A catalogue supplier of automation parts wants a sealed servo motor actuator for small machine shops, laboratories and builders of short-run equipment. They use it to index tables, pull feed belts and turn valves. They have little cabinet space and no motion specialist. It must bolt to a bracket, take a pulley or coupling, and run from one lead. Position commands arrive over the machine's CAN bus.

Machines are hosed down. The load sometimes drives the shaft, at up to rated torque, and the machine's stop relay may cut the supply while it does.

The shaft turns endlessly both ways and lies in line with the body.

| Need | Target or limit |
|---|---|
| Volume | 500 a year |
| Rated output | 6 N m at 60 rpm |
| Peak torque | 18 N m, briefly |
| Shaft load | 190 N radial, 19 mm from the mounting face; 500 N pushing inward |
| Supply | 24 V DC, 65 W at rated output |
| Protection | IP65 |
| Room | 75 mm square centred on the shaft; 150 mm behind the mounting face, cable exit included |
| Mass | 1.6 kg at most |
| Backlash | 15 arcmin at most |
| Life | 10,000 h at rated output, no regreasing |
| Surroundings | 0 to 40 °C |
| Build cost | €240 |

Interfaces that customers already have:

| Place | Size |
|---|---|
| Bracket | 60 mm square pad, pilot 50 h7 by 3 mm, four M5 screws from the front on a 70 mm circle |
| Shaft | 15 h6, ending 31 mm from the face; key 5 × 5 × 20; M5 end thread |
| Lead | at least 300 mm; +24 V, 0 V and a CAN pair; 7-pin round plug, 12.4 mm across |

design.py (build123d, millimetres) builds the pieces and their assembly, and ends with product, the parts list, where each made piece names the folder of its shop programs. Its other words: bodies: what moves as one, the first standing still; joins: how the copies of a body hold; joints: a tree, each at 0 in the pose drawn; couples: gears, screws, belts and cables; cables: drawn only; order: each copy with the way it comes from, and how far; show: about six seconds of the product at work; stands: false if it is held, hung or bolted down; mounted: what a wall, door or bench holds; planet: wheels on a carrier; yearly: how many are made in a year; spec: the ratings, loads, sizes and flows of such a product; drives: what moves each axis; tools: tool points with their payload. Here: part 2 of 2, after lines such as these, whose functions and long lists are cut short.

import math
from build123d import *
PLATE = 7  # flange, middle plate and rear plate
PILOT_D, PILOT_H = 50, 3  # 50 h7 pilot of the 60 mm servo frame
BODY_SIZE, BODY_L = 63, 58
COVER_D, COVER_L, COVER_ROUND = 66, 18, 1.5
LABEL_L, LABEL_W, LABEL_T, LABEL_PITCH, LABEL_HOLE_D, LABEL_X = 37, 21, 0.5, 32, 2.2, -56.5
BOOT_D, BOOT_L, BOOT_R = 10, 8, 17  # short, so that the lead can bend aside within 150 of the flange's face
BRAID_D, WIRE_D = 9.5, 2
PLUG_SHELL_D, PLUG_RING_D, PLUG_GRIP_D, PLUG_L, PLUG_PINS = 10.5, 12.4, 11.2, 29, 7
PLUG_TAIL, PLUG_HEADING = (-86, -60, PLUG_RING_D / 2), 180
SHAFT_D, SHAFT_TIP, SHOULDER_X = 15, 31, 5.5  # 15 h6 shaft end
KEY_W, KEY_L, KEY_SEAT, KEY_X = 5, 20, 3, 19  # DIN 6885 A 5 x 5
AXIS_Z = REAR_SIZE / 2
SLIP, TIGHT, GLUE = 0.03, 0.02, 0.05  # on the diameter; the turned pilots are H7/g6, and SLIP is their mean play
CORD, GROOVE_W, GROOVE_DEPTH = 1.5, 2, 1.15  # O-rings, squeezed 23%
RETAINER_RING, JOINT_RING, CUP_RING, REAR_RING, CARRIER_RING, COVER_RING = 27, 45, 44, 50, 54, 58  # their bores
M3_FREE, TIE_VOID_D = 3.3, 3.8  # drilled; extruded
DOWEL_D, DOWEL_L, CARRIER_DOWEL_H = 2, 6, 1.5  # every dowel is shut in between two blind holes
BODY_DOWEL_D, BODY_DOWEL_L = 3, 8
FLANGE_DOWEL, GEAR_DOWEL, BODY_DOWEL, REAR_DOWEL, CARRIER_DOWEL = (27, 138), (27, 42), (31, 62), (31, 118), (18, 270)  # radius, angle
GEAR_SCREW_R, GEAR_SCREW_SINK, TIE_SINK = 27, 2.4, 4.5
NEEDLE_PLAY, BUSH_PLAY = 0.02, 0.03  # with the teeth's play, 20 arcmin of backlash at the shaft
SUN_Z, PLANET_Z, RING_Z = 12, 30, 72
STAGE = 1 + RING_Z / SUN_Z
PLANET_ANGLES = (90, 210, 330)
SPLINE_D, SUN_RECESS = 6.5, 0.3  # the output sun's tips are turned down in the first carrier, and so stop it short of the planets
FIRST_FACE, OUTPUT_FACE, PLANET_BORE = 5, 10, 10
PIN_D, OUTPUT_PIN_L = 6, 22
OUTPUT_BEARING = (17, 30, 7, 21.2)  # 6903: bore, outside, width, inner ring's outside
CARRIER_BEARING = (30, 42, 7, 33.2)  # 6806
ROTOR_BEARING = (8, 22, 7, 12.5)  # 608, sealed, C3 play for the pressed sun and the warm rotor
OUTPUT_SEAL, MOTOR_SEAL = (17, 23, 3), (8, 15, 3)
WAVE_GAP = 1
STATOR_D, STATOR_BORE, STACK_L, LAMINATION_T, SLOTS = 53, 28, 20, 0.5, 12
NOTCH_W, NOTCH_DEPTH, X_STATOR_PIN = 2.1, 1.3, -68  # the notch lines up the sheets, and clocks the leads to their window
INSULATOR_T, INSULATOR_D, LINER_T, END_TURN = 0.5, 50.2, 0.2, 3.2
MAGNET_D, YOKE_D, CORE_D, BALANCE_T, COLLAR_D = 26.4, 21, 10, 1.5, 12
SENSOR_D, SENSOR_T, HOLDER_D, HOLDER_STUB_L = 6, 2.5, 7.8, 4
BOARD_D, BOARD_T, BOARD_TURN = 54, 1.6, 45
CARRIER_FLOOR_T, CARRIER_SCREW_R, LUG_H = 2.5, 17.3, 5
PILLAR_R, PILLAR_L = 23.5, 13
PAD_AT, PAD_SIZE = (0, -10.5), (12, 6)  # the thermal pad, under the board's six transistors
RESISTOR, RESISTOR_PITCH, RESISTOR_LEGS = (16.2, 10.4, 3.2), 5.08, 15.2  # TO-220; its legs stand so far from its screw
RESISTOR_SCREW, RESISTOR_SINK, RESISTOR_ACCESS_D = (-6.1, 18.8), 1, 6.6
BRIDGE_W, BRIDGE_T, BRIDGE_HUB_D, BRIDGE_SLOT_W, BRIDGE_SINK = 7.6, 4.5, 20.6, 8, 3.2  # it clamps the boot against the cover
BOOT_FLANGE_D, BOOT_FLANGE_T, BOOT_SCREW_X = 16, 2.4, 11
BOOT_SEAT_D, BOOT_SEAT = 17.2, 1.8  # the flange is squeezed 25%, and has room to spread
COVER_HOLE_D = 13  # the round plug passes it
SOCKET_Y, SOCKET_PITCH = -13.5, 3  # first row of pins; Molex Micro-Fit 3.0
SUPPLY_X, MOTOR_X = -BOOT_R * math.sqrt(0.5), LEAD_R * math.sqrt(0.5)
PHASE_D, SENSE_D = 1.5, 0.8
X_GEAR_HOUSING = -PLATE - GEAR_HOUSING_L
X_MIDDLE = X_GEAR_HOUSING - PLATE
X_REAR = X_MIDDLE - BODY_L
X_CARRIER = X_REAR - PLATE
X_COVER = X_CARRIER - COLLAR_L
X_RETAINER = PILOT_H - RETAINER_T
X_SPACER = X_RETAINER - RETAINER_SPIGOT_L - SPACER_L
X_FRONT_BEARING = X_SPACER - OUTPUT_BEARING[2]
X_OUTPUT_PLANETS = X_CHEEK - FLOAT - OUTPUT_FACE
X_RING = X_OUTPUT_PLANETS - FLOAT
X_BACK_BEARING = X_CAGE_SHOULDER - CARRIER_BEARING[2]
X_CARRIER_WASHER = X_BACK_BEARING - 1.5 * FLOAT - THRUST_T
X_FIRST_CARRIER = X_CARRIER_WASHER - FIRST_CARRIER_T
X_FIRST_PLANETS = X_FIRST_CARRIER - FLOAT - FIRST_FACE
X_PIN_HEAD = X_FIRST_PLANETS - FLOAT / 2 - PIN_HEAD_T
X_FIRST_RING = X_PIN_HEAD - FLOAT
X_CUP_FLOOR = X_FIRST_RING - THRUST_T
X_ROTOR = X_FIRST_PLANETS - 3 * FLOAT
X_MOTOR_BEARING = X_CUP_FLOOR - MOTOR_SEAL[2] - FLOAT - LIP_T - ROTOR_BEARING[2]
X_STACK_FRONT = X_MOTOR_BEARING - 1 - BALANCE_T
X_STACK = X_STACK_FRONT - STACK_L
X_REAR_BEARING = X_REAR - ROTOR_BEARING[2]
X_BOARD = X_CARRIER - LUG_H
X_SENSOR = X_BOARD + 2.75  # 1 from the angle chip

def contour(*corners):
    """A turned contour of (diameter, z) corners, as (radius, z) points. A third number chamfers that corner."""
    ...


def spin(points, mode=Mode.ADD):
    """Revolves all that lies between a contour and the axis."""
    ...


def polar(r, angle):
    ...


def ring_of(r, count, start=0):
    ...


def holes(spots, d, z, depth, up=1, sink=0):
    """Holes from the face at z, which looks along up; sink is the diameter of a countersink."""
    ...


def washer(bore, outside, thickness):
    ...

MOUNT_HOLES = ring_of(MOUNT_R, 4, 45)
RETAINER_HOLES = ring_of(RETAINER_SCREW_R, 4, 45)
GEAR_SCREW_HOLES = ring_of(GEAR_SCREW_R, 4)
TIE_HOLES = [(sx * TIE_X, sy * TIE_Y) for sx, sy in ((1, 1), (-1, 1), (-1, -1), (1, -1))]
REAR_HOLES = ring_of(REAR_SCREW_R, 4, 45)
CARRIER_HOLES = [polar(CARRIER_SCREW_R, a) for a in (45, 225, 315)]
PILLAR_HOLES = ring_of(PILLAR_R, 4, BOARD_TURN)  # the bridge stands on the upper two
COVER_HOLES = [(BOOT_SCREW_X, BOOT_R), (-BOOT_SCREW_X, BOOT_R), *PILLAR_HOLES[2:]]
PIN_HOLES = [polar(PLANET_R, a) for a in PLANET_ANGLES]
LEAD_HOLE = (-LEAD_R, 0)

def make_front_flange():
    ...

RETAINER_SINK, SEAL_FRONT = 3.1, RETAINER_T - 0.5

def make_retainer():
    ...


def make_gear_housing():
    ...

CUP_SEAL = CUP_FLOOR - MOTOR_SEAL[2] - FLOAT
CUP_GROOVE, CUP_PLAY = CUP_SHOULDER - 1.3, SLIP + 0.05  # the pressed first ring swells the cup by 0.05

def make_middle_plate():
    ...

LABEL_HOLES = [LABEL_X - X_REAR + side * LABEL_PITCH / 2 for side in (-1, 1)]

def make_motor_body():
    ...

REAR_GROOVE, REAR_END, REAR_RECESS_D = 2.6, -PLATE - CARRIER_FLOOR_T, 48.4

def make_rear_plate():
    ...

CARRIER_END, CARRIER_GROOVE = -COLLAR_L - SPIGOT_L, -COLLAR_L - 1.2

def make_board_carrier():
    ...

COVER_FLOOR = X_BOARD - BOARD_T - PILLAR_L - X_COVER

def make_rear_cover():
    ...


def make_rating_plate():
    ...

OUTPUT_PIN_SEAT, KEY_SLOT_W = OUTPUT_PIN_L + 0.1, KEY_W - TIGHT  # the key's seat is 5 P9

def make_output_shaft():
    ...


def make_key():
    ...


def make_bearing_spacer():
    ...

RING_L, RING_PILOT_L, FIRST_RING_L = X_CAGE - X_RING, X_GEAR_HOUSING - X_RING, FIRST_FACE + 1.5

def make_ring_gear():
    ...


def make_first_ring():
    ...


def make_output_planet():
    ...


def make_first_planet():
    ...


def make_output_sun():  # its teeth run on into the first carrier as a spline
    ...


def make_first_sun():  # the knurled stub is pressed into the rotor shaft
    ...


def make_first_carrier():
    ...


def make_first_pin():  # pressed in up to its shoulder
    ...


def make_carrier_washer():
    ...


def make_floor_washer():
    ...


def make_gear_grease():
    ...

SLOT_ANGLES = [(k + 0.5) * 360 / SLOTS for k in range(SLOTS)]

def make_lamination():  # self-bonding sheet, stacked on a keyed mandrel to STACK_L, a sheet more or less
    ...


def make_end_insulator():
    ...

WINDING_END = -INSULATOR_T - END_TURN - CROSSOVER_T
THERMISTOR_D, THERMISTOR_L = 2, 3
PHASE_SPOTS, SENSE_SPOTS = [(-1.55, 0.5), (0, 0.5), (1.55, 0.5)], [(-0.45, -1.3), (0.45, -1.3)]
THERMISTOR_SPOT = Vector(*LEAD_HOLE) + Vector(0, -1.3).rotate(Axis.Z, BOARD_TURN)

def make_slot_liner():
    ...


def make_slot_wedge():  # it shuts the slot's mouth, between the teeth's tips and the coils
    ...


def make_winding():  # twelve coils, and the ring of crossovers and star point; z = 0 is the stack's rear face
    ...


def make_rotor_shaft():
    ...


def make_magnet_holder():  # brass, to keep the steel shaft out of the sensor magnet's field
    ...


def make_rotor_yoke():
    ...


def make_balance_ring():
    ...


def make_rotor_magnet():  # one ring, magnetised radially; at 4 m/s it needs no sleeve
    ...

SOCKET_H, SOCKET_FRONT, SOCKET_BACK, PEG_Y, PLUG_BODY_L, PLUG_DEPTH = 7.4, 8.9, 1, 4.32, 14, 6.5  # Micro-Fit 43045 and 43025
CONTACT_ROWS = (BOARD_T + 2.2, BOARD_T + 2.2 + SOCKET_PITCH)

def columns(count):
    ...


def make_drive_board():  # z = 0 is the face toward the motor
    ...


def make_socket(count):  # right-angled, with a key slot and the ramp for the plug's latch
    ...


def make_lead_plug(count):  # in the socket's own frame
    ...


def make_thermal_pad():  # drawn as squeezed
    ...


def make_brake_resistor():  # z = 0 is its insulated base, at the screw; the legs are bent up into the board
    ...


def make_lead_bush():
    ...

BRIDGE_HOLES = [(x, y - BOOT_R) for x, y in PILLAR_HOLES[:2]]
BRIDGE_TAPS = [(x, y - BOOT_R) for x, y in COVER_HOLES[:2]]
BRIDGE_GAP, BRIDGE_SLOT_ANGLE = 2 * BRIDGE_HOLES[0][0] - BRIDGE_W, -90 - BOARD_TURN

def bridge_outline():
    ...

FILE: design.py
def make_lead_bridge():  # z = 0 is its feet, on the boot's axis; the wires are laid in through the slot
    with BuildPart() as part:
        extrude(bridge_outline(), PILLAR_L)
        Box(BRIDGE_GAP, 2 * BRIDGE_HUB_D, PILLAR_L - BRIDGE_T, align=(Align.CENTER, Align.CENTER, Align.MIN), mode=Mode.SUBTRACT)
        holes([(0, 0)], BOOT_SEAT_D, PILLAR_L, BOOT_SEAT)
        with BuildSketch():
            SlotArc(Edge.make_line((0, 0), polar(BRIDGE_HUB_D, BRIDGE_SLOT_ANGLE)), BRIDGE_SLOT_W)
        extrude(amount=PILLAR_L, mode=Mode.SUBTRACT)
        holes(BRIDGE_HOLES, M3_FREE, PILLAR_L, PILLAR_L)
        holes(BRIDGE_HOLES, 6, PILLAR_L, BRIDGE_SINK)
        holes(BRIDGE_TAPS, 3, PILLAR_L, BRIDGE_T)
    return part.part


def make_pillar():
    with BuildPart() as part:
        with BuildSketch():
            RegularPolygon(2.75, 6, major_radius=False)
        extrude(amount=PILLAR_L)
        spin(contour((3, 0), (3, -6, 0.35), (0, -6)))
        holes([(0, 0)], 3, PILLAR_L, 7)
    return part.part


COVER_WALL = COVER_L + COVER_FLOOR
BOOT_WAIST_D, BOOT_HOLE_D = COVER_HOLE_D + 0.2, WIRE_D - 0.25  # tight in the cover; stretched 14% on each wire and bonded to it
WIRE_RING = SOCKET_PITCH * math.sqrt(0.5)
BOOT_FOOT = -COVER_WALL - BOOT_SEAT
BOOT_SKIN = contour(  # z = 0 is the cover's outer face, +z outward
    (0, BOOT_L), (BOOT_D - 0.4, BOOT_L, 0.8), (BOOT_D, 6), (BOOT_WAIST_D, 0), (BOOT_WAIST_D, BOOT_FOOT + BOOT_FLANGE_T),
    (BOOT_FLANGE_D, BOOT_FOOT + BOOT_FLANGE_T), (BOOT_FLANGE_D, BOOT_FOOT), (0, BOOT_FOOT))


def make_cable_boot():
    with BuildPart() as part:
        spin(BOOT_SKIN)
        holes(ring_of(WIRE_RING, 4), BOOT_HOLE_D, BOOT_L, BOOT_L - BOOT_FOOT)
    return part.part


PLUG_RING_Z, PLUG_RING_L, PLUG_MOUTH = 16, 6.5, 6
PLUG_PIN_SPOTS = [(*spot, PLUG_L - PLUG_MOUTH - 3) for spot in ring_of(2.7, PLUG_PINS, 90)]


def make_plug_grip():  # the moulding with its contact carrier; z = 0 is its tail
    ribs = [corner for z in (9.5, 11.3, 13.1) for corner in ((PLUG_GRIP_D, z), (PLUG_GRIP_D - 0.7, z + 0.25), (PLUG_GRIP_D, z + 0.5))]
    with BuildPart() as part:
        spin(contour((8, 0), (PLUG_GRIP_D + 0.4, 1.5), (PLUG_GRIP_D + 0.4, 4), (10, 6), (10, 7.8), (PLUG_GRIP_D, 8.4), *ribs,
                     (PLUG_GRIP_D, PLUG_RING_Z, 0.4), (8.8, PLUG_RING_Z), (8.8, PLUG_L - PLUG_MOUTH)))
        with PolarLocations(PLUG_GRIP_D / 2 + 0.6, 6), Locations((0, 0, 2)):
            Box(2, PLUG_GRIP_D, 4, mode=Mode.SUBTRACT)
        holes(ring_of(WIRE_RING, 4), WIRE_D + 0.1, 0, 4, up=-1)
        with Locations(*PLUG_PIN_SPOTS):
            add(make_plug_pin(), mode=Mode.SUBTRACT)
    return part.part


def make_plug_shell():  # the knurled ring and the barrel
    rows, teeth = 8, 28
    with BuildPart() as part:
        for row in range(rows + 1):
            with BuildSketch(Plane.XY.offset(PLUG_RING_Z + 0.7 + row * (PLUG_RING_L - 1.7) / rows)):
                Polygon(*[polar(PLUG_RING_D / 2 - 0.25 * ((k + row) % 2), k * 180 / teeth) for k in range(2 * teeth)], align=None)
        loft(ruled=True)
        spin(contour((0, PLUG_RING_Z), (PLUG_RING_D - 0.7, PLUG_RING_Z, 0.3), (PLUG_RING_D - 0.7, PLUG_RING_Z + PLUG_RING_L, 0.3),
                     (PLUG_SHELL_D, PLUG_RING_Z + PLUG_RING_L), (PLUG_SHELL_D, PLUG_L, 0.3), (0, PLUG_L)))
        spin(contour((8.8, PLUG_RING_Z), (8.8, PLUG_L)), Mode.SUBTRACT)
        with Locations((0, PLUG_SHELL_D / 2 + 0.6, PLUG_L - 3.5)):
            Sphere(1.1, mode=Mode.SUBTRACT)  # the dimple that keys it
    return part.part


def make_plug_pin():  # its collar is moulded in
    with BuildPart() as part:
        spin(contour((1.6, 0), (1.6, 1.5), (1, 1.5), (1, PLUG_MOUTH + 2)))
        fillet(part.edges().sort_by(Axis.Z)[-1], 0.3)
    return part.part


X_BOOT_END = X_COVER - COVER_L - BOOT_L
PLUG_WAY = Vector(*polar(1, PLUG_HEADING))
BRAID_ROUTE = [(-143, -18, 48.4), (-143, -34, 42), (-143, -50, 32.2), (-143, -65, 21.9), (-143, -80, 12.8), (-136.6, -95.6, 6.2), (-121, -102, 5.1),
               (-97, -102, 5.1), (-72, -102, 5.1), (-48, -102, 5.1), (-33.2, -95.8, 5.1), (-27, -81, 5.1), (-33.2, -66.2, 5.1)]
PIGTAIL = Edge.make_spline(
    [Vector(p) for p in [(X_BOOT_END, 0, AXIS_Z + BOOT_R), (-134, -2.4, 50), (-140.6, -9, 49.9), *BRAID_ROUTE, (-48, -60, 4.6), (-67, -60, 5), PLUG_TAIL]],
    tangents=[Vector(-1, 0, 0), PLUG_WAY], scale=False)


# ================================================================ standard parts
def make_screw(d, length, head_d, head_h, key, button=False):
    """A socket screw; z = 0 is under its head."""
    with BuildPart() as part:
        spin(contour((d, 0), (d, -length, 0.12 * d), (0, -length)))
        if button:
            with BuildSketch(Plane.XZ):
                with BuildLine():
                    Polyline((0.24 * head_d, head_h), (0, head_h), (0, 0), (head_d / 2, 0), (head_d / 2, 0.15 * head_h))
                    RadiusArc((head_d / 2, 0.15 * head_h), (0.24 * head_d, head_h), -0.55 * head_d)
                make_face()
            revolve(axis=Axis.Z)
        else:
            spin(contour((head_d, 0), (head_d, head_h, 0.1 * head_h), (0, head_h)))
        with BuildSketch(Plane.XY.offset(head_h)):
            RegularPolygon(key / 2, 6, major_radius=False, rotation=30)
        extrude(amount=-0.55 * head_h, mode=Mode.SUBTRACT)
    return part.part


def make_flange_screw():
    """DIN 7984 M5 x 12, its head knurled."""
    with BuildPart() as part:
        add(make_screw(5, 12, 8.5, 3.5, 4))
        with PolarLocations(4.3, 36):
            Box(0.25, 0.25, 2.6, rotation=(0, 0, 45), align=(Align.CENTER, Align.CENTER, Align.MIN), mode=Mode.SUBTRACT)
    return part.part


def make_pin(d, length, lead=0.3):
    with BuildPart() as part:
        spin(contour((0, length), (d, length, lead), (d, 0, lead), (0, 0)))
    return part.part


def make_o_ring(bore):
    with BuildPart() as part:
        Torus((bore + CORD) / 2, CORD / 2)
    return part.part


def ball_row(bore, outside, width, play, mode):
    with Locations((0, 0, width / 2)):
        Torus((bore + outside) / 4, 0.14 * (outside - bore) + play, mode=mode)


def make_inner_ring(bore, outside, width, ring):
    with BuildPart() as part:
        spin(contour((0, width), (ring, width), (ring, 0), (0, 0)))
        spin(contour((ring, width), (bore, width, 0.3), (bore, 0, 0.3), (ring, 0))[1:-1], Mode.SUBTRACT)
        ball_row(bore, outside, width, 0.02, Mode.SUBTRACT)
    return part.part


def make_outer_ring(bore, outside, width, ring):
    """With the row of balls, and two seals that lie a little below the faces."""
    land = outside - 0.28 * (outside - bore)
    with BuildPart() as part:
        spin(contour((0, width), (outside, width, 0.3), (outside, 0, 0.3), (0, 0)))
        spin(contour((land, width), (land, width - 0.2), (ring + 0.1, width - 0.2), (ring + 0.1, 0.2), (land, 0.2), (land, 0)), Mode.SUBTRACT)
        ball_row(bore, outside, width, 0, Mode.ADD)
    return part.part


def make_lip_seal(bore, outside, width):
    """Its closed face is at z = width; the lip is drawn into the shaft that it presses."""
    with BuildPart() as part:
        with BuildSketch(Plane.XZ):
            Polygon(*contour((outside, 0, 0.2), (outside, width), (bore + 0.5, width), (bore - 0.2, 0.8), (bore + 0.5, 0.3), (bore + 1.4, 0.3),
                             (bore + 2, width - 0.9), (outside - 1.8, width - 0.9), (outside - 1.8, 0)), align=None)
        revolve(axis=Axis.Z)
    return part.part


def make_wave_washer():
    """Three waves, 1.75 high when free; drawn only 0.15 higher than the gap that they fill"""
    strip, rise = 0.25, (WAVE_GAP + 0.15 - 0.25) / 2
    edges = [Edge.make_spline([Vector(*polar(r, a), rise * (1 + math.cos(math.radians(3 * a))) - 0.075) for a in range(0, 360, 15)], periodic=True) for r in (8.6, 10.8)]
    with BuildPart() as part:
        extrude(Face.make_surface_from_curves(*edges), strip, dir=(0, 0, 1))
    return part.part


# ================================================================ places
def at(x, spot=(0, 0), turn=0):
    """A place at station x, with z toward the output; spot is across and up from the axis."""
    return Plane((x, spot[0], AXIS_Z + spot[1]), x_dir=(0, 1, 0), z_dir=(1, 0, 0)).location * Rot(0, 0, turn)


def back(x, spot=(0, 0), turn=0):
    """The same, with z toward the rear."""
    return at(x, spot) * Rot(0, 180, 0) * Rot(0, 0, turn)


def on_label(x, out=0):
    return Plane((x, -BODY_SIZE / 2 - out, AXIS_Z), x_dir=(1, 0, 0), z_dir=(0, -1, 0)).location


BOARD = back(X_BOARD, turn=-BOARD_TURN)
PLUG = Plane(PLUG_TAIL, x_dir=Vector(0, 0, 1).cross(PLUG_WAY), z_dir=PLUG_WAY).location
X_BACK = X_COVER - COVER_L
X_RESISTOR = X_CARRIER - CARRIER_FLOOR_T + RESISTOR_SINK
SQUEEZED = GROOVE_DEPTH / 2
LAMINATIONS = round(STACK_L / LAMINATION_T)
PLANET_PLACES = [(spot, angle + 180 / PLANET_Z) for spot, angle in zip(PIN_HOLES, PLANET_ANGLES)]

if __name__ == "__main__":
    flange_screw, flange_washer, rear_screw = make_flange_screw(), washer(5.3, 9, 1), make_screw(4, 5, 7, 4, 3)
    retainer_screw, tie_screw, bridge_screw = (make_screw(3, length, 5.5, 3, 2.5) for length in (6, 65, 16))
    gear_screw, button_screw, resistor_screw = (make_screw(3, length, 5.7, 1.65, 2, True) for length in (25, 8, 10))
    label_screw, sealing_washer, pillar = make_screw(2, 3, 3.5, 1.1, 1.3, True), washer(3, 7, 1), make_pillar()
    dowel, joint_ring = make_pin(DOWEL_D, DOWEL_L, 0.2), make_o_ring(JOINT_RING)
    rotor_inner, rotor_outer = make_inner_ring(*ROTOR_BEARING), make_outer_ring(*ROTOR_BEARING)
    output_planet, output_pin, needles = make_output_planet(), make_pin(PIN_D, OUTPUT_PIN_L), washer(PIN_D + NEEDLE_PLAY, PLANET_BORE + TIGHT, 9)
    first_planet, first_pin, bush = make_first_planet(), make_first_pin(), washer(PIN_D, PLANET_BORE + SLIP, FIRST_FACE)
    lamination, insulator, liner, wedge = make_lamination(), make_end_insulator(), make_slot_liner(), make_slot_wedge()
    balance_ring, plug_pin = make_balance_ring(), make_plug_pin()
    assembly = Compound(children=[
        at(0) * make_front_flange(),  # Front flange-1
        at(X_RETAINER) * make_retainer(),  # Retainer-1
        at(X_GEAR_HOUSING) * make_gear_housing(),  # Gear housing-1
        at(X_MIDDLE) * make_middle_plate(),  # Middle plate-1
        at(X_REAR) * make_motor_body(),  # Motor body-1
        at(X_REAR) * make_rear_plate(),  # Rear plate-1
        at(X_CARRIER) * make_board_carrier(),  # Board carrier-1
        at(X_COVER) * make_rear_cover(),  # Rear cover-1
        on_label(LABEL_X) * make_rating_plate(),  # Rating plate-1
        *[on_label(X_REAR + z, LABEL_T) * label_screw for z in LABEL_HOLES],  # Label screw
        *[at(0, spot) * flange_washer for spot in MOUNT_HOLES],  # Flange washer
        *[at(1, spot) * flange_screw for spot in MOUNT_HOLES],  # Flange screw
        *[back(X_CARRIER, spot) * rear_screw for spot in REAR_HOLES],  # Rear screw
        *[at(PILOT_H - RETAINER_SINK, spot) * retainer_screw for spot in RETAINER_HOLES],  # Retainer screw
        *[back(X_MIDDLE + GEAR_SCREW_SINK, spot) * gear_screw for spot in GEAR_SCREW_HOLES],  # Gearhead screw
        *[back(X_CARRIER + TIE_SINK, spot) * tie_screw for spot in TIE_HOLES],  # Tie screw
        *[back(X_CARRIER - CARRIER_FLOOR_T, spot) * button_screw for spot in CARRIER_HOLES],  # Carrier screw
        *[back(X_BACK, spot) * sealing_washer for spot in COVER_HOLES],  # Sealing washer
        *[back(X_BACK - 1, spot) * button_screw for spot in COVER_HOLES],  # Cover screw
        at(-PLATE - DOWEL_L / 2, polar(*FLANGE_DOWEL)) * dowel,  # Dowel-1
        at(X_GEAR_HOUSING - DOWEL_L / 2, polar(*GEAR_DOWEL)) * dowel,  # Dowel-2
        at(X_REAR - DOWEL_L / 2, polar(*REAR_DOWEL)) * dowel,  # Dowel-3
        at(X_CARRIER - CARRIER_DOWEL_H, polar(*CARRIER_DOWEL)) * dowel,  # Dowel-4
        at(X_MIDDLE - BODY_DOWEL_L / 2, polar(*BODY_DOWEL)) * make_pin(BODY_DOWEL_D, BODY_DOWEL_L),  # Body dowel-1
        on_label(X_STATOR_PIN, -DOWEL_L - 0.1) * dowel,  # Stator pin-1
        at(X_RETAINER - GROOVE_W / 2) * make_o_ring(RETAINER_RING),  # Retainer O-ring-1
        at(-PLATE - SQUEEZED) * joint_ring,  # Joint O-ring-1
        at(X_GEAR_HOUSING + SQUEEZED) * joint_ring,  # Joint O-ring-2
        at(X_MIDDLE + CUP_GROOVE - GROOVE_W / 2) * make_o_ring(CUP_RING),  # Cup O-ring-1
        at(X_REAR + REAR_GROOVE - GROOVE_W / 2) * make_o_ring(REAR_RING),  # Rear O-ring-1
        at(X_CARRIER - SQUEEZED) * make_o_ring(CARRIER_RING),  # Carrier O-ring-1
        at(X_CARRIER + CARRIER_GROOVE - GROOVE_W / 2) * make_o_ring(COVER_RING),  # Cover O-ring-1
        at(X_RETAINER + SEAL_FRONT - OUTPUT_SEAL[2]) * make_lip_seal(*OUTPUT_SEAL),  # Shaft seal-1
        back(X_MIDDLE + CUP_SEAL + MOTOR_SEAL[2]) * make_lip_seal(*MOTOR_SEAL),  # Motor seal-1
        at(0) * make_output_shaft(),  # Output shaft-1
        Plane((KEY_X, 0, AXIS_Z + SHAFT_D / 2 - KEY_SEAT)) * make_key(),  # Key-1
        at(X_FRONT_BEARING) * make_inner_ring(*OUTPUT_BEARING),  # Output bearing inner-1
        at(X_FRONT_BEARING) * make_outer_ring(*OUTPUT_BEARING),  # Output bearing outer-1
        at(X_BACK_BEARING) * make_inner_ring(*CARRIER_BEARING),  # Carrier bearing inner-1
        at(X_BACK_BEARING) * make_outer_ring(*CARRIER_BEARING),  # Carrier bearing outer-1
        at(X_SPACER) * make_bearing_spacer(),  # Bearing spacer-1
        at(X_RING) * make_ring_gear(),  # Ring gear-1
        at(X_FIRST_RING) * make_first_ring(),  # First ring-1
        at(X_FIRST_RING + FIRST_RING_L) * make_gear_grease(),  # Gear grease-1
        *[at(X_BACK_BEARING + OUTPUT_PIN_SEAT - OUTPUT_PIN_L, spot) * output_pin for spot in PIN_HOLES],  # Output pin
        *[at(X_OUTPUT_PLANETS, *place) * output_planet for place in PLANET_PLACES],  # Output planet
        *[at(X_OUTPUT_PLANETS + 0.5, spot) * needles for spot in PIN_HOLES],  # Needle bearing
        at(X_FIRST_CARRIER + SUN_RECESS) * make_output_sun(),  # Output sun-1
        at(X_CARRIER_WASHER) * make_carrier_washer(),  # Carrier washer-1
        at(X_FIRST_CARRIER) * make_first_carrier(),  # First carrier-1
        *[at(X_PIN_HEAD, spot) * first_pin for spot in PIN_HOLES],  # First pin
        *[at(X_FIRST_PLANETS, *place) * first_planet for place in PLANET_PLACES],  # First planet
        *[at(X_FIRST_PLANETS, spot) * bush for spot in PIN_HOLES],  # Planet bush
        at(X_CUP_FLOOR) * make_floor_washer(),  # Floor washer-1
        at(X_ROTOR) * make_first_sun(),  # First sun-1
        at(X_ROTOR) * make_rotor_shaft(),  # Rotor shaft-1
        at(X_STACK) * make_rotor_yoke(),  # Rotor yoke-1
        at(X_STACK) * make_rotor_magnet(),  # Rotor magnet-1
        at(X_STACK_FRONT) * balance_ring,  # Balance ring-1
        at(X_STACK - BALANCE_T) * balance_ring,  # Balance ring-2
        at(X_SENSOR) * make_magnet_holder(),  # Magnet holder-1
        at(X_SENSOR) * make_pin(SENSOR_D, SENSOR_T, 0.15),  # Sensor magnet-1
        *[at(x) * rotor_inner for x in (X_MOTOR_BEARING, X_REAR_BEARING)],  # Rotor bearing inner
        *[at(x) * rotor_outer for x in (X_MOTOR_BEARING, X_REAR_BEARING)],  # Rotor bearing outer
        at(X_REAR_BEARING - WAVE_GAP) * make_wave_washer(),  # Wave washer-1
        *[at(X_STACK + k * LAMINATION_T) * lamination for k in range(LAMINATIONS)],  # Lamination
        *[at(x) * insulator for x in (X_STACK - INSULATOR_T, X_STACK_FRONT)],  # End insulator
        *[at(X_STACK - INSULATOR_T, turn=angle) * liner for angle in SLOT_ANGLES],  # Slot liner
        *[at(X_STACK - INSULATOR_T, turn=angle) * wedge for angle in SLOT_ANGLES],  # Slot wedge
        at(X_STACK) * make_winding(),  # Winding-1
        at(X_STACK + WINDING_END, (THERMISTOR_SPOT.X, THERMISTOR_SPOT.Y)) * make_pin(THERMISTOR_D, THERMISTOR_L, 0.1),  # Thermistor-1
        at(X_CARRIER - CARRIER_FLOOR_T, LEAD_HOLE) * make_lead_bush(),  # Lead bush-1
        BOARD * make_drive_board(),  # Drive board-1
        BOARD * Pos(*PAD_AT) * make_thermal_pad(),  # Thermal pad-1
        back(X_RESISTOR, RESISTOR_SCREW) * make_brake_resistor(),  # Brake resistor-1
        back(X_RESISTOR - RESISTOR[2], RESISTOR_SCREW) * resistor_screw,  # Resistor screw-1
        BOARD * Pos(SUPPLY_X, SOCKET_Y, BOARD_T) * make_socket(2),  # Supply socket-1
        BOARD * Pos(SUPPLY_X, SOCKET_Y, BOARD_T) * make_lead_plug(2),  # Supply plug-1
        BOARD * Pos(MOTOR_X, SOCKET_Y, BOARD_T) * make_socket(3),  # Motor socket-1
        BOARD * Pos(MOTOR_X, SOCKET_Y, BOARD_T) * make_lead_plug(3),  # Motor plug-1
        *[back(X_BOARD - BOARD_T, spot) * pillar for spot in PILLAR_HOLES[2:]],  # Pillar
        back(X_BOARD - BOARD_T, (0, BOOT_R)) * make_lead_bridge(),  # Lead bridge-1
        *[back(X_COVER + COVER_FLOOR + BRIDGE_SINK, spot) * bridge_screw for spot in PILLAR_HOLES[:2]],  # Bridge screw
        back(X_BACK, (0, BOOT_R)) * make_cable_boot(),  # Cable boot-1
        PLUG * make_plug_grip(),  # Plug grip-1
        PLUG * make_plug_shell(),  # Plug shell-1
        *[PLUG * Pos(*spot) * plug_pin for spot in PLUG_PIN_SPOTS],  # Plug pin
    ])


# ================================================================ wiring
def cable(d, finish, points):
    """Through the points; at each end it leaves toward the next one."""
    through = [["frame", list(p)] for p in points]
    for end, near in ((0, 1), (-1, -2)):
        through[end].append(list((points[near] - points[end]).normalized()))
    return {"d": d, "finish": finish, "through": through}


def bend_into_plug(start, contact, radius):
    """From start, along the board's z, round a quarter circle and into the contact at (x, z) of a plug."""
    x, y, z = start
    side, mouth = math.copysign(1, contact[1] - z), SOCKET_Y + SOCKET_FRONT - PLUG_DEPTH + PLUG_BODY_L
    knee = contact[1] - side * radius
    points = [(x, y, z + (knee - z) * k / 4) for k in range(4)]
    for angle in range(0, 91, 15):
        run, rise = polar(radius, angle)
        points.append((x + (contact[0] - x) * (1 - math.cos(math.radians(2 * angle))) / 2, y - radius + run, knee + side * rise))
    points += [(contact[0], mouth - d, contact[1]) for d in (1, 2.5, 4)]
    return [(BOARD * Pos(p)).position for p in points]


def motor_lead(spot, contact, d, radius, finish):
    start = (MOTOR_X + spot[0], MOTOR_X + spot[1], X_BOARD - X_STACK - WINDING_END)
    return cable(d, finish, bend_into_plug(start, (MOTOR_X + contact[0], contact[1]), radius))


def pigtail_wire(column, row, finish):
    """From its contact on the board through boot and braid to the round plug."""
    start = (SUPPLY_X + columns(2)[column], -SUPPLY_X - columns(2)[row], X_BOARD - X_BOOT_END)
    points = bend_into_plug(start, (start[0], CONTACT_ROWS[row]), BOARD_T + PILLAR_L - BOOT_SEAT - CONTACT_ROWS[row])[::-1]
    across, up = points[-1].Y, points[-1].Z - AXIS_Z - BOOT_R
    for k in range(1, 49):
        here, way = PIGTAIL @ (k / 48), PIGTAIL % (k / 48)
        side = way.cross(Vector(0, 0, 1)).normalized()
        points.append(here + side * across + side.cross(way) * up)
    return cable(WIRE_D, finish, [*points, points[-1] + PLUG_WAY * 4])


def braid():
    start, end = (PIGTAIL.param_at_point(BRAID_ROUTE[k]) for k in (0, -1))
    return cable(BRAID_D, "#161616 fabric", [PIGTAIL @ (start + (end - start) * k / 30) for k in range(31)])


# ================================================================ product
def copies(name, count):
    return [f"{name}-{k + 1}" for k in range(count)]


def made(folder, material, finish):
    return {"folder": folder, "material": material, "finish": finish}


def bought(name, material, finish, **more):
    return {"bought": name, "material": material, "finish": finish, **more}


def thread(d, pitch, start, end, male=True):
    return {"male": male, "d": d, "pitch": pitch, "from": [0, 0, start], "to": [0, 0, end]}


def o_ring(bore):
    return bought(f"ORING {bore}x{CORD}", "rubber NBR", "black rubber")


def hinge(name, on, spot, x):
    return {"name": name, "type": "hinge", "on": on, "moves": name, "at": [x, spot[0], AXIS_Z + spot[1]], "axis": [1, 0, 0]}


FRONT, REAR, NEAR, ABOVE = [1, 0, 0], [-1, 0, 0], [0, -1, 0], [0, 0, 1]


def put(names, way=None, travel=30, **more):
    return {"put": [names] if isinstance(names, str) else names, **({"from": way, "travel": travel} if way else {}), **more}


def group(name, *steps):
    return {"group": name, "steps": list(steps)}


def bearing(kind, k):
    return [f"{kind} bearing inner-{k}", f"{kind} bearing outer-{k}"]


ALUMINIUM, EXTRUDED, GEAR_STEEL, TOUGH_STEEL = "aluminium 6061-T6", "aluminium 6063-T6", "case-hardening steel 16MnCr5", "alloy steel 42CrMo4"
ROUND_PLUG = "moulded round plug, 7 pins, 60 V 4 A a pin, IP67"
THIN_BEARING = "deep-groove ball bearing 6806, 30 x 42 x 7"
THREE = (1, 2, 3)
TO_SOCKET = list((BOARD * Pos(0, 1, 0)).position - BOARD.position)

product = {
    "name": "Sealed servo gearmotor",
    "yearly": 500,
    "pieces": {
        "Front flange": made("front_flange", ALUMINIUM, "aluminium"),
        "Retainer": made("retainer", ALUMINIUM, "#174a85 anodised aluminium"),
        "Gear housing": made("gear_housing", EXTRUDED, "aluminium"),
        "Middle plate": made("middle_plate", ALUMINIUM, "aluminium"),
        "Motor body": made("motor_body", EXTRUDED, "aluminium"),
        "Rear plate": made("rear_plate", ALUMINIUM, "aluminium"),
        "Board carrier": made("board_carrier", ALUMINIUM, "aluminium"),
        "Rear cover": made("rear_cover", ALUMINIUM, "aluminium"),
        "Lead bridge": made("lead_bridge", ALUMINIUM, "aluminium"),
        "Rating plate": made("rating_plate", "aluminium 5052-H32", "#0d5596 paint"),
        "Output shaft": made("output_shaft", "stainless steel 420", "stainless steel"),
        "Bearing spacer": made("bearing_spacer", "free-cutting steel 11SMnPb30", "steel"),
        "Ring gear": made("ring_gear", TOUGH_STEEL, "steel"),
        "First ring": made("first_ring", TOUGH_STEEL, "steel"),
        "Output planet": made("output_planet", GEAR_STEEL, "steel"),
        "First planet": made("first_planet", GEAR_STEEL, "steel"),
        "Output sun": made("output_sun", GEAR_STEEL, "steel"),
        "First sun": made("first_sun", GEAR_STEEL, "steel"),
        "First carrier": made("first_carrier", TOUGH_STEEL, "steel"),
        "First pin": made("first_pin", "bearing steel 100Cr6", "steel"),
        "Carrier washer": made("carrier_washer", "spring steel", "steel"),
        "Floor washer": made("floor_washer", "spring steel", "steel"),
        "Rotor shaft": made("rotor_shaft", "steel C45", "steel"),
        "Magnet holder": made("magnet_holder", "brass C360", "brass"),
        "Rotor yoke": made("rotor_yoke", "free-cutting steel 11SMnPb30", "steel"),
        "Balance ring": made("balance_ring", "brass C360", "brass"),

        "Lamination": made("lamination", "electrical steel M400-50A", "steel"),
        "End insulator": made("end_insulator", "PET", "white plastic"),
        "Drive board": made("drive_board", "FR4", "green plastic"),
        "Cable boot": made("cable_boot", "rubber EPDM", "black rubber"),
        "Lead bush": made("lead_bush", "rubber EPDM", "black rubber"),
        # The wire is bought; the maker needle-winds it on the stack, to 34% of a slot, and varnishes it. Its turns are drawn as one solid
        "Winding": bought("three-phase winding of 0.71 enamelled wire, 12 x 22 turns in star, 24 V 50 W", "copper", "copper", grams=58),
        "Slot liner": bought("creased aramid slot liner 0.2", "paper", "#e8dcb8 plastic", grams=0.1, flexible=True),
        "Slot wedge": bought("pressboard slot wedge 3.8 x 1.1", "paper", "#e8dcb8 plastic", grams=0.07),
        "Rotor magnet": bought("radial ring magnet NdFeB N38SH, 26.4 x 21.05 x 20, 10 poles skewed 6 degrees", "NdFeB", "nickel", grams=30),
        "Sensor magnet": {"bought": f"MAGNET {SENSOR_D}x{SENSOR_T}"},  # magnetised across its diameter
        "Thermistor": bought("NTC thermistor 10k, 2 x 3 bead", "epoxy", "black plastic", grams=0.1),
        "Output bearing inner": {"bought": "BEARING 6903"},
        "Output bearing outer": {"bought": "BEARING 6903"},
        "Carrier bearing inner": bought(THIN_BEARING, "bearing steel 100Cr6", "steel", grams=9),
        "Carrier bearing outer": bought(THIN_BEARING, "bearing steel 100Cr6", "steel", grams=16),
        "Rotor bearing inner": {"bought": "BEARING 608"},
        "Rotor bearing outer": {"bought": "BEARING 608"},
        "Needle bearing": bought("drawn-cup needle bearing HK0609", "steel", "steel", grams=2.5),
        "Planet bush": bought("oiled sintered bush 6 x 10 x 5", "sintered bronze", "bronze", grams=1.7),
        "Gear grease": bought("synthetic EP gear grease NLGI 1, 4 g, filled for life", "grease", "#c9a23a plastic", grams=4),
        "Output pin": bought("hardened dowel pin 6 h6 x 22, ground", "bearing steel 100Cr6", "steel"),
        "Dowel": {"bought": f"ISO2338 {DOWEL_D}x{DOWEL_L}"},
        "Body dowel": {"bought": f"ISO2338 {BODY_DOWEL_D}x{BODY_DOWEL_L}"},
        "Stator pin": {"bought": f"ISO2338 {DOWEL_D}x{DOWEL_L}"},
        "Key": bought("parallel key DIN 6885 A 5 x 5 x 20", "stainless steel 316", "stainless steel"),
        "Wave washer": bought("bearing preload wave washer 17.2 x 21.6 x 0.25, 1.75 high, 30 N at 1", "spring steel", "blackened steel", flexible=True),
        "Shaft seal": bought("shaft lip seal 17 x 23 x 3 NBR", "rubber NBR", "black rubber"),
        "Motor seal": bought("shaft lip seal 8 x 15 x 3 NBR", "rubber NBR", "black rubber"),
        "Retainer O-ring": o_ring(RETAINER_RING),
        "Joint O-ring": o_ring(JOINT_RING),
        "Cup O-ring": o_ring(CUP_RING),
        "Rear O-ring": o_ring(REAR_RING),
        "Carrier O-ring": o_ring(CARRIER_RING),
        "Cover O-ring": o_ring(COVER_RING),
        "Flange screw": bought("low socket cap screw DIN 7984 M5 x 12", "steel", "blackened steel", threads=[thread(5, 0.8, 0, -12)]),
        "Flange washer": bought("washer ISO 7092 M5", "steel", "blackened steel"),
        "Rear screw": {"bought": "ISO4762 M4x5", "finish": "blackened steel"},
        # The M3 screws and the pillars are set with medium threadlocker.
        "Retainer screw": {"bought": "ISO4762 M3x6", "finish": "blackened steel"},
        "Gearhead screw": {"bought": "ISO7380 M3x25", "finish": "blackened steel"},
        "Tie screw": {"bought": "ISO4762 M3x65", "finish": "blackened steel"},
        "Carrier screw": {"bought": "ISO7380 M3x8", "finish": "stainless steel"},
        "Resistor screw": {"bought": "ISO7380 M3x10", "finish": "stainless steel"},
        "Bridge screw": {"bought": "ISO4762 M3x16", "finish": "stainless steel"},
        "Cover screw": {"bought": "ISO7380 M3x8", "finish": "stainless steel"},
        "Sealing washer": bought("captive nylon sealing washer M3, 3 x 7 x 1", "PA6", "black plastic"),
        "Label screw": bought("button head screw M2 x 3, stainless", "stainless steel 304", "stainless steel", threads=[thread(2, 0.4, 0, -3)]),
        "Pillar": bought("hexagon pillar M3 x 13, male and female", "brass C360", "brass", threads=[thread(3, 0.5, 0, -6), thread(3, 0.5, PILLAR_L, PILLAR_L - 7, False)]),
        "Brake resistor": bought("thick-film brake resistor TO-220, 10 ohm 50 W, insulated base", "ceramic", "black plastic", grams=2),
        "Thermal pad": bought("self-adhesive silicone thermal pad 12 x 6 x 3, 6 W/mK", "silicone", "#7fa6c9 rubber"),
        "Supply socket": bought("Micro-Fit 3.0 socket 43045-0400, 8.5 A", "PBT-GF30 V0", "black plastic", grams=1),
        "Supply plug": bought("Micro-Fit 3.0 keyed plug 43025-0400, 8.5 A", "PA6", "black plastic", grams=1),
        "Motor socket": bought("Micro-Fit 3.0 socket 43045-0600, 8.5 A", "PBT-GF30 V0", "black plastic", grams=1.4),
        "Motor plug": bought("Micro-Fit 3.0 keyed plug 43025-0600, 8.5 A", "PA6", "black plastic", grams=1.4),
        "Plug grip": bought(ROUND_PLUG, "PVC", "black plastic", grams=3),
        "Plug shell": bought(ROUND_PLUG, "brass C360", "nickel", grams=4),
        "Plug pin": bought(ROUND_PLUG, "brass C360", "gold"),
    },
    "bodies": {
        "frame": ["Front flange-1"],
        "output": ["Output shaft-1", "Key-1", "Output bearing inner-1", "Carrier bearing inner-1", *copies("Output pin", 3)],
        **{f"output planet {k}": [f"Output planet-{k}", f"Needle bearing-{k}"] for k in THREE},
        "first carrier": ["First carrier-1", "Output sun-1", "Carrier washer-1", *copies("First pin", 3)],
        **{f"first planet {k}": [f"First planet-{k}", f"Planet bush-{k}"] for k in THREE},
        "rotor": ["Rotor shaft-1", "First sun-1", "Rotor yoke-1", "Rotor magnet-1", "Magnet holder-1", "Sensor magnet-1",
                  *copies("Balance ring", 2), *copies("Rotor bearing inner", 2)],
    },
    "joins": [
        # The output sun is a tight spline; first sun, yoke and both rings are knurled.
        *[[name, "Output shaft-1", "press"] for name in ("Key-1", "Output bearing inner-1", "Carrier bearing inner-1", *copies("Output pin", 3))],
        ["Shaft seal-1", "Retainer-1", "press"],
        ["Ring gear-1", "Gear housing-1", "press"],
        *[[name, "Middle plate-1", "press"] for name in ("Motor seal-1", "First ring-1")],
        ["Rotor bearing outer-1", "Middle plate-1", "glue"],
        *[[f"Needle bearing-{k}", f"Output planet-{k}", "press"] for k in THREE],
        *[[f"Planet bush-{k}", f"First planet-{k}", "press"] for k in THREE],
        *[[name, "First carrier-1", "press"] for name in ("Output sun-1", *copies("First pin", 3))],
        *[[name, "Rotor shaft-1", "press"] for name in ("First sun-1", "Rotor yoke-1", "Magnet holder-1", *copies("Balance ring", 2), *copies("Rotor bearing inner", 2))],
        ["Rotor magnet-1", "Rotor yoke-1", "glue"],
        ["Sensor magnet-1", "Magnet holder-1", "glue"],
        *[[f"Lamination-{k}", f"Lamination-{k + 1}", "glue"] for k in range(1, LAMINATIONS)],
        *[[name, "Motor body-1", "glue"] for name in copies("Lamination", LAMINATIONS)],
        ["End insulator-1", "Lamination-1", "glue"],
        ["End insulator-2", f"Lamination-{LAMINATIONS}", "glue"],
        *[[name, "Winding-1", "glue"] for name in ("Thermistor-1", *copies("End insulator", 2), *copies("Slot liner", SLOTS), *copies("Slot wedge", SLOTS))],
        *[[name, "Gear housing-1", "press"] for name in copies("Dowel", 2)],
        *[[name, "Motor body-1", "press"] for name in ("Dowel-3", "Body dowel-1")],
        ["Stator pin-1", "Motor body-1", "glue"],
        ["Dowel-4", "Rear plate-1", "press"],
        ["Lead bush-1", "Rear plate-1", "press"],
        ["Thermal pad-1", "Rear plate-1", "glue"],
        *[[name, "Drive board-1", "solder"] for name in ("Supply socket-1", "Motor socket-1", "Brake resistor-1")],
        *[[f"{name} plug-1", f"{name} socket-1", "snap"] for name in ("Supply", "Motor")],
        ["Cable boot-1", "Rear cover-1", "press"],
    ],
    "joints": [
        hinge("output", "frame", (0, 0), X_FRONT_BEARING),
        *[hinge(f"output planet {k}", "output", PIN_HOLES[k - 1], X_OUTPUT_PLANETS + OUTPUT_FACE / 2) for k in THREE],
        hinge("first carrier", "frame", (0, 0), X_FIRST_CARRIER),
        *[hinge(f"first planet {k}", "first carrier", PIN_HOLES[k - 1], X_FIRST_PLANETS + FIRST_FACE / 2) for k in THREE],
        hinge("rotor", "frame", (0, 0), X_MOTOR_BEARING),
    ],
    "couples": [
        *[{"follows": f"output planet {k}", "drive": "output", "ratio": -RING_Z / PLANET_Z, "between": [f"Output planet-{k}", "Ring gear-1"], "planet": True} for k in THREE],
        {"follows": "first carrier", "drive": "output", "ratio": STAGE, "between": ["Output sun-1", "Output planet-1"], "planet": True},
        *[{"follows": f"first planet {k}", "drive": "first carrier", "ratio": -RING_Z / PLANET_Z, "between": [f"First planet-{k}", "First ring-1"], "planet": True} for k in THREE],
        {"follows": "rotor", "drive": "first carrier", "ratio": STAGE, "between": ["First sun-1", "First planet-1"], "planet": True},
    ],
    # 0.059 N m an ampere x 49 x 0.81: 7 N m at the drive's steady 3 A and 21 N m at its 9 A limit, 15% over the ratings for seals and cold grease.
    # 2940 rpm at the rotor is 60 rpm at the shaft.
    "drives": [{"joint": "output", "by": ["Winding-1", "Rotor magnet-1"], "rated": 6, "peak": 18, "speed": 360, "brake": False}],
    "tools": [{"on": "Output shaft-1", "at": [KEY_X, 0, AXIS_Z], "payload_kg": 19}],  # the shaft's radial rating, 190 N
    # +24 V: from the machine's supply through its stop relay, 2.4 A rated and 7 A briefly; red wire, two pins of the round plug, 8 A fuse F1,
    #   reverse-polarity switch Q1. 0 V: black wire, two pins. The emergency stop opens that relay, and so cuts the drive.
    # +3.3 V: step-down regulator U4, 0.6 A, for the controller U2, the angle chip U3 and the CAN transceiver U5 (brown and yellow wires).
    # Motor: 60 V gate driver U1, six 60 V 12 A transistors Q2 to Q7 and three shunts; 9 A peak (6.4 A rms) through the motor socket and
    #   three 0.5 mm2 leads. Thermistor: two leads, same socket, to U2.
    # Braking: above 27 V, U2 switches the brake resistor on through U6 and Q8: 73 W, against 30 W from lowering the rated load.
    #   With the stop relay open, the turning motor feeds the bus, and so U2 and this chopper.
    # The angle chip reads the sensor magnet from the board and needs no cable; the machine homes the output against its own switch
    #   or a stop. There is no holding brake and no fan.
    "cables": [
        pigtail_wire(0, 1, "#161616 plastic"),
        pigtail_wire(1, 1, "#e6c619 plastic"),
        pigtail_wire(0, 0, "#d0202a plastic"),
        pigtail_wire(1, 0, "#8a5436 plastic"),
        braid(),
        *[motor_lead(spot, (x, CONTACT_ROWS[1]), PHASE_D, 7, f"{colour} plastic") for spot, x, colour in zip(PHASE_SPOTS, columns(3), ("blue", "green", "orange"))],
        *[motor_lead(spot, (x, CONTACT_ROWS[0]), SENSE_D, 4.5, "white plastic") for spot, x in zip(SENSE_SPOTS, columns(3)[::2])],
    ],
    "order": [
        put("Middle plate-1"),
        put("Motor seal-1", FRONT),
        put("Floor washer-1", FRONT),
        put("First ring-1", FRONT),
        *[group(f"first planet {k}", put(f"First planet-{k}"), put(f"Planet bush-{k}", FRONT, 10)) for k in THREE],
        group("first stage", put("First carrier-1"), put("Output sun-1", FRONT, 10), put("Carrier washer-1", FRONT, 25),
              *[put(f"@first planet {k}", REAR, 10) for k in THREE], put(copies("First pin", 3), REAR, 12)),
        put("@first stage", FRONT),
        put("Gear grease-1", FRONT),
        *[group(f"output planet {k}", put(f"Output planet-{k}"), put(f"Needle bearing-{k}", FRONT, 12)) for k in THREE],
        group("cage", put("Output shaft-1"), *[put(f"@output planet {k}", [0, *polar(1, angle)], 20) for k, angle in zip(THREE, PLANET_ANGLES)],
              put(copies("Output pin", 3), REAR, 25), put(bearing("Carrier", 1), REAR, 10)),
        group("output stage", put("Gear housing-1"), put("Ring gear-1", REAR, 15), put(["Dowel-1", "Joint O-ring-1"], FRONT, 8),
              put(["Dowel-2", "Joint O-ring-2"], REAR, 8), put("@cage", REAR, 65), put(bearing("Output", 1), FRONT, 45)),
        put("@output stage", FRONT),  # the shaft is turned until the sun slips in between the planets
        put("Front flange-1", FRONT, 45),
        put(copies("Gearhead screw", 4), REAR, 55),
        put("Bearing spacer-1", FRONT, 40),
        group("retainer", put("Retainer-1"), put("Shaft seal-1", REAR, 8), put("Retainer O-ring-1", REAR, 5)),
        put("@retainer", FRONT, 40),
        put(copies("Retainer screw", 4), FRONT, 15),
        put("Cup O-ring-1", REAR),
        group("rotor", put("Rotor shaft-1"), put("Balance ring-1", REAR, 45), put("Rotor yoke-1", REAR, 45), put("Rotor magnet-1", REAR, 45),
              put("Balance ring-2", REAR, 20), put(bearing("Rotor", 1), FRONT, 15), put(bearing("Rotor", 2), REAR, 15),
              put("First sun-1", FRONT, 12), put("Magnet holder-1", REAR, 8), put("Sensor magnet-1", REAR, 5)),
        put("@rotor", REAR),  # its front bearing's bond sets before the stator goes on
        group("stator", *[put(name, FRONT if k else None, 5) for k, name in enumerate(copies("Lamination", LAMINATIONS))],
              put("End insulator-1", REAR, 5), put("End insulator-2", FRONT, 5), put(copies("Slot liner", SLOTS), REAR),
              put("Winding-1", in_place="wound"), put(copies("Slot wedge", SLOTS), REAR), put("Thermistor-1", REAR, 5)),
        group("motor body", put("Motor body-1"), put("Stator pin-1", NEAR, 8), put("@stator", REAR, 40), put("Body dowel-1", FRONT, 8), put("Dowel-3", REAR, 8)),
        put("@motor body", REAR, 75),
        group("rear plate", put("Rear plate-1"), put("Wave washer-1", FRONT, 15), put("Rear O-ring-1", FRONT, 10), put("Dowel-4", REAR, 8)),
        put("@rear plate", REAR, 20),  # the motor's leads have their plug on, and it goes through the windows
        put(copies("Tie screw", 4), REAR, 75),
        put(copies("Rear screw", 4), REAR, 10),
        group("board carrier", put("Board carrier-1"), put("Carrier O-ring-1", FRONT, 5), put("Cover O-ring-1", REAR, 10)),
        put("@board carrier", REAR, 10),
        put([*copies("Carrier screw", 3), "Lead bush-1", "Thermal pad-1"], REAR, 20),
        group("drive board", put("Drive board-1"), put(["Supply socket-1", "Motor socket-1"], REAR, 10), put("Brake resistor-1", FRONT, 10)),
        put("@drive board", REAR, 15),  # with heat paste under the resistor
        put([*copies("Pillar", 2), "Resistor screw-1"], REAR, 15),
        put("Lead bridge-1", REAR, 15),
        put(copies("Bridge screw", 2), REAR, 20),
        # The pigtail comes finished, with both plugs and its boot; the cover is threaded over its round plug.
        put(["Motor plug-1", "Supply plug-1"], TO_SOCKET, 7),
        put("Cable boot-1", REAR, 10),
        put(["Plug grip-1", "Plug shell-1", *copies("Plug pin", PLUG_PINS)], NEAR, 20),
        put("Rear cover-1", REAR, 45),
        put(copies("Sealing washer", 4), REAR, 5),
        put(copies("Cover screw", 4), REAR, 12),
        put("Rating plate-1", NEAR, 10),
        put(copies("Label screw", 2), NEAR, 10),
        put(copies("Flange washer", 4), FRONT, 10),
        put(copies("Flange screw", 4), FRONT, 15),
        put("Key-1", ABOVE, 10),
    ],
    "show": [
        {"move": {"output": 90}, "seconds": 0.8},
        {"move": {"output": 180}, "seconds": 0.8},
        {"move": {"output": 270}, "seconds": 0.8},
        {"move": {"output": 0}, "seconds": 1.6},
        {"move": {"output": 720}, "seconds": 2, "steady": True},
    ],
    "stands": False,
    "mounted": ["Front flange-1"],
    "spec": {
        "grams": 1450,
        "volts": 24, "watts": 65, "ip": 65,
        "mates": [["Front flange-1", "PCD 70"]],
        "loads": [{"on": "Output shaft-1", "newtons": 190, "way": [0, 0, -1], "at": [KEY_X, 0, AXIS_Z]},
                  {"on": "Output shaft-1", "newtons": 500, "way": REAR, "at": [SHAFT_TIP, 0, AXIS_Z]},
                  {"joint": "output", "newton_metres": 18}],
    },
}
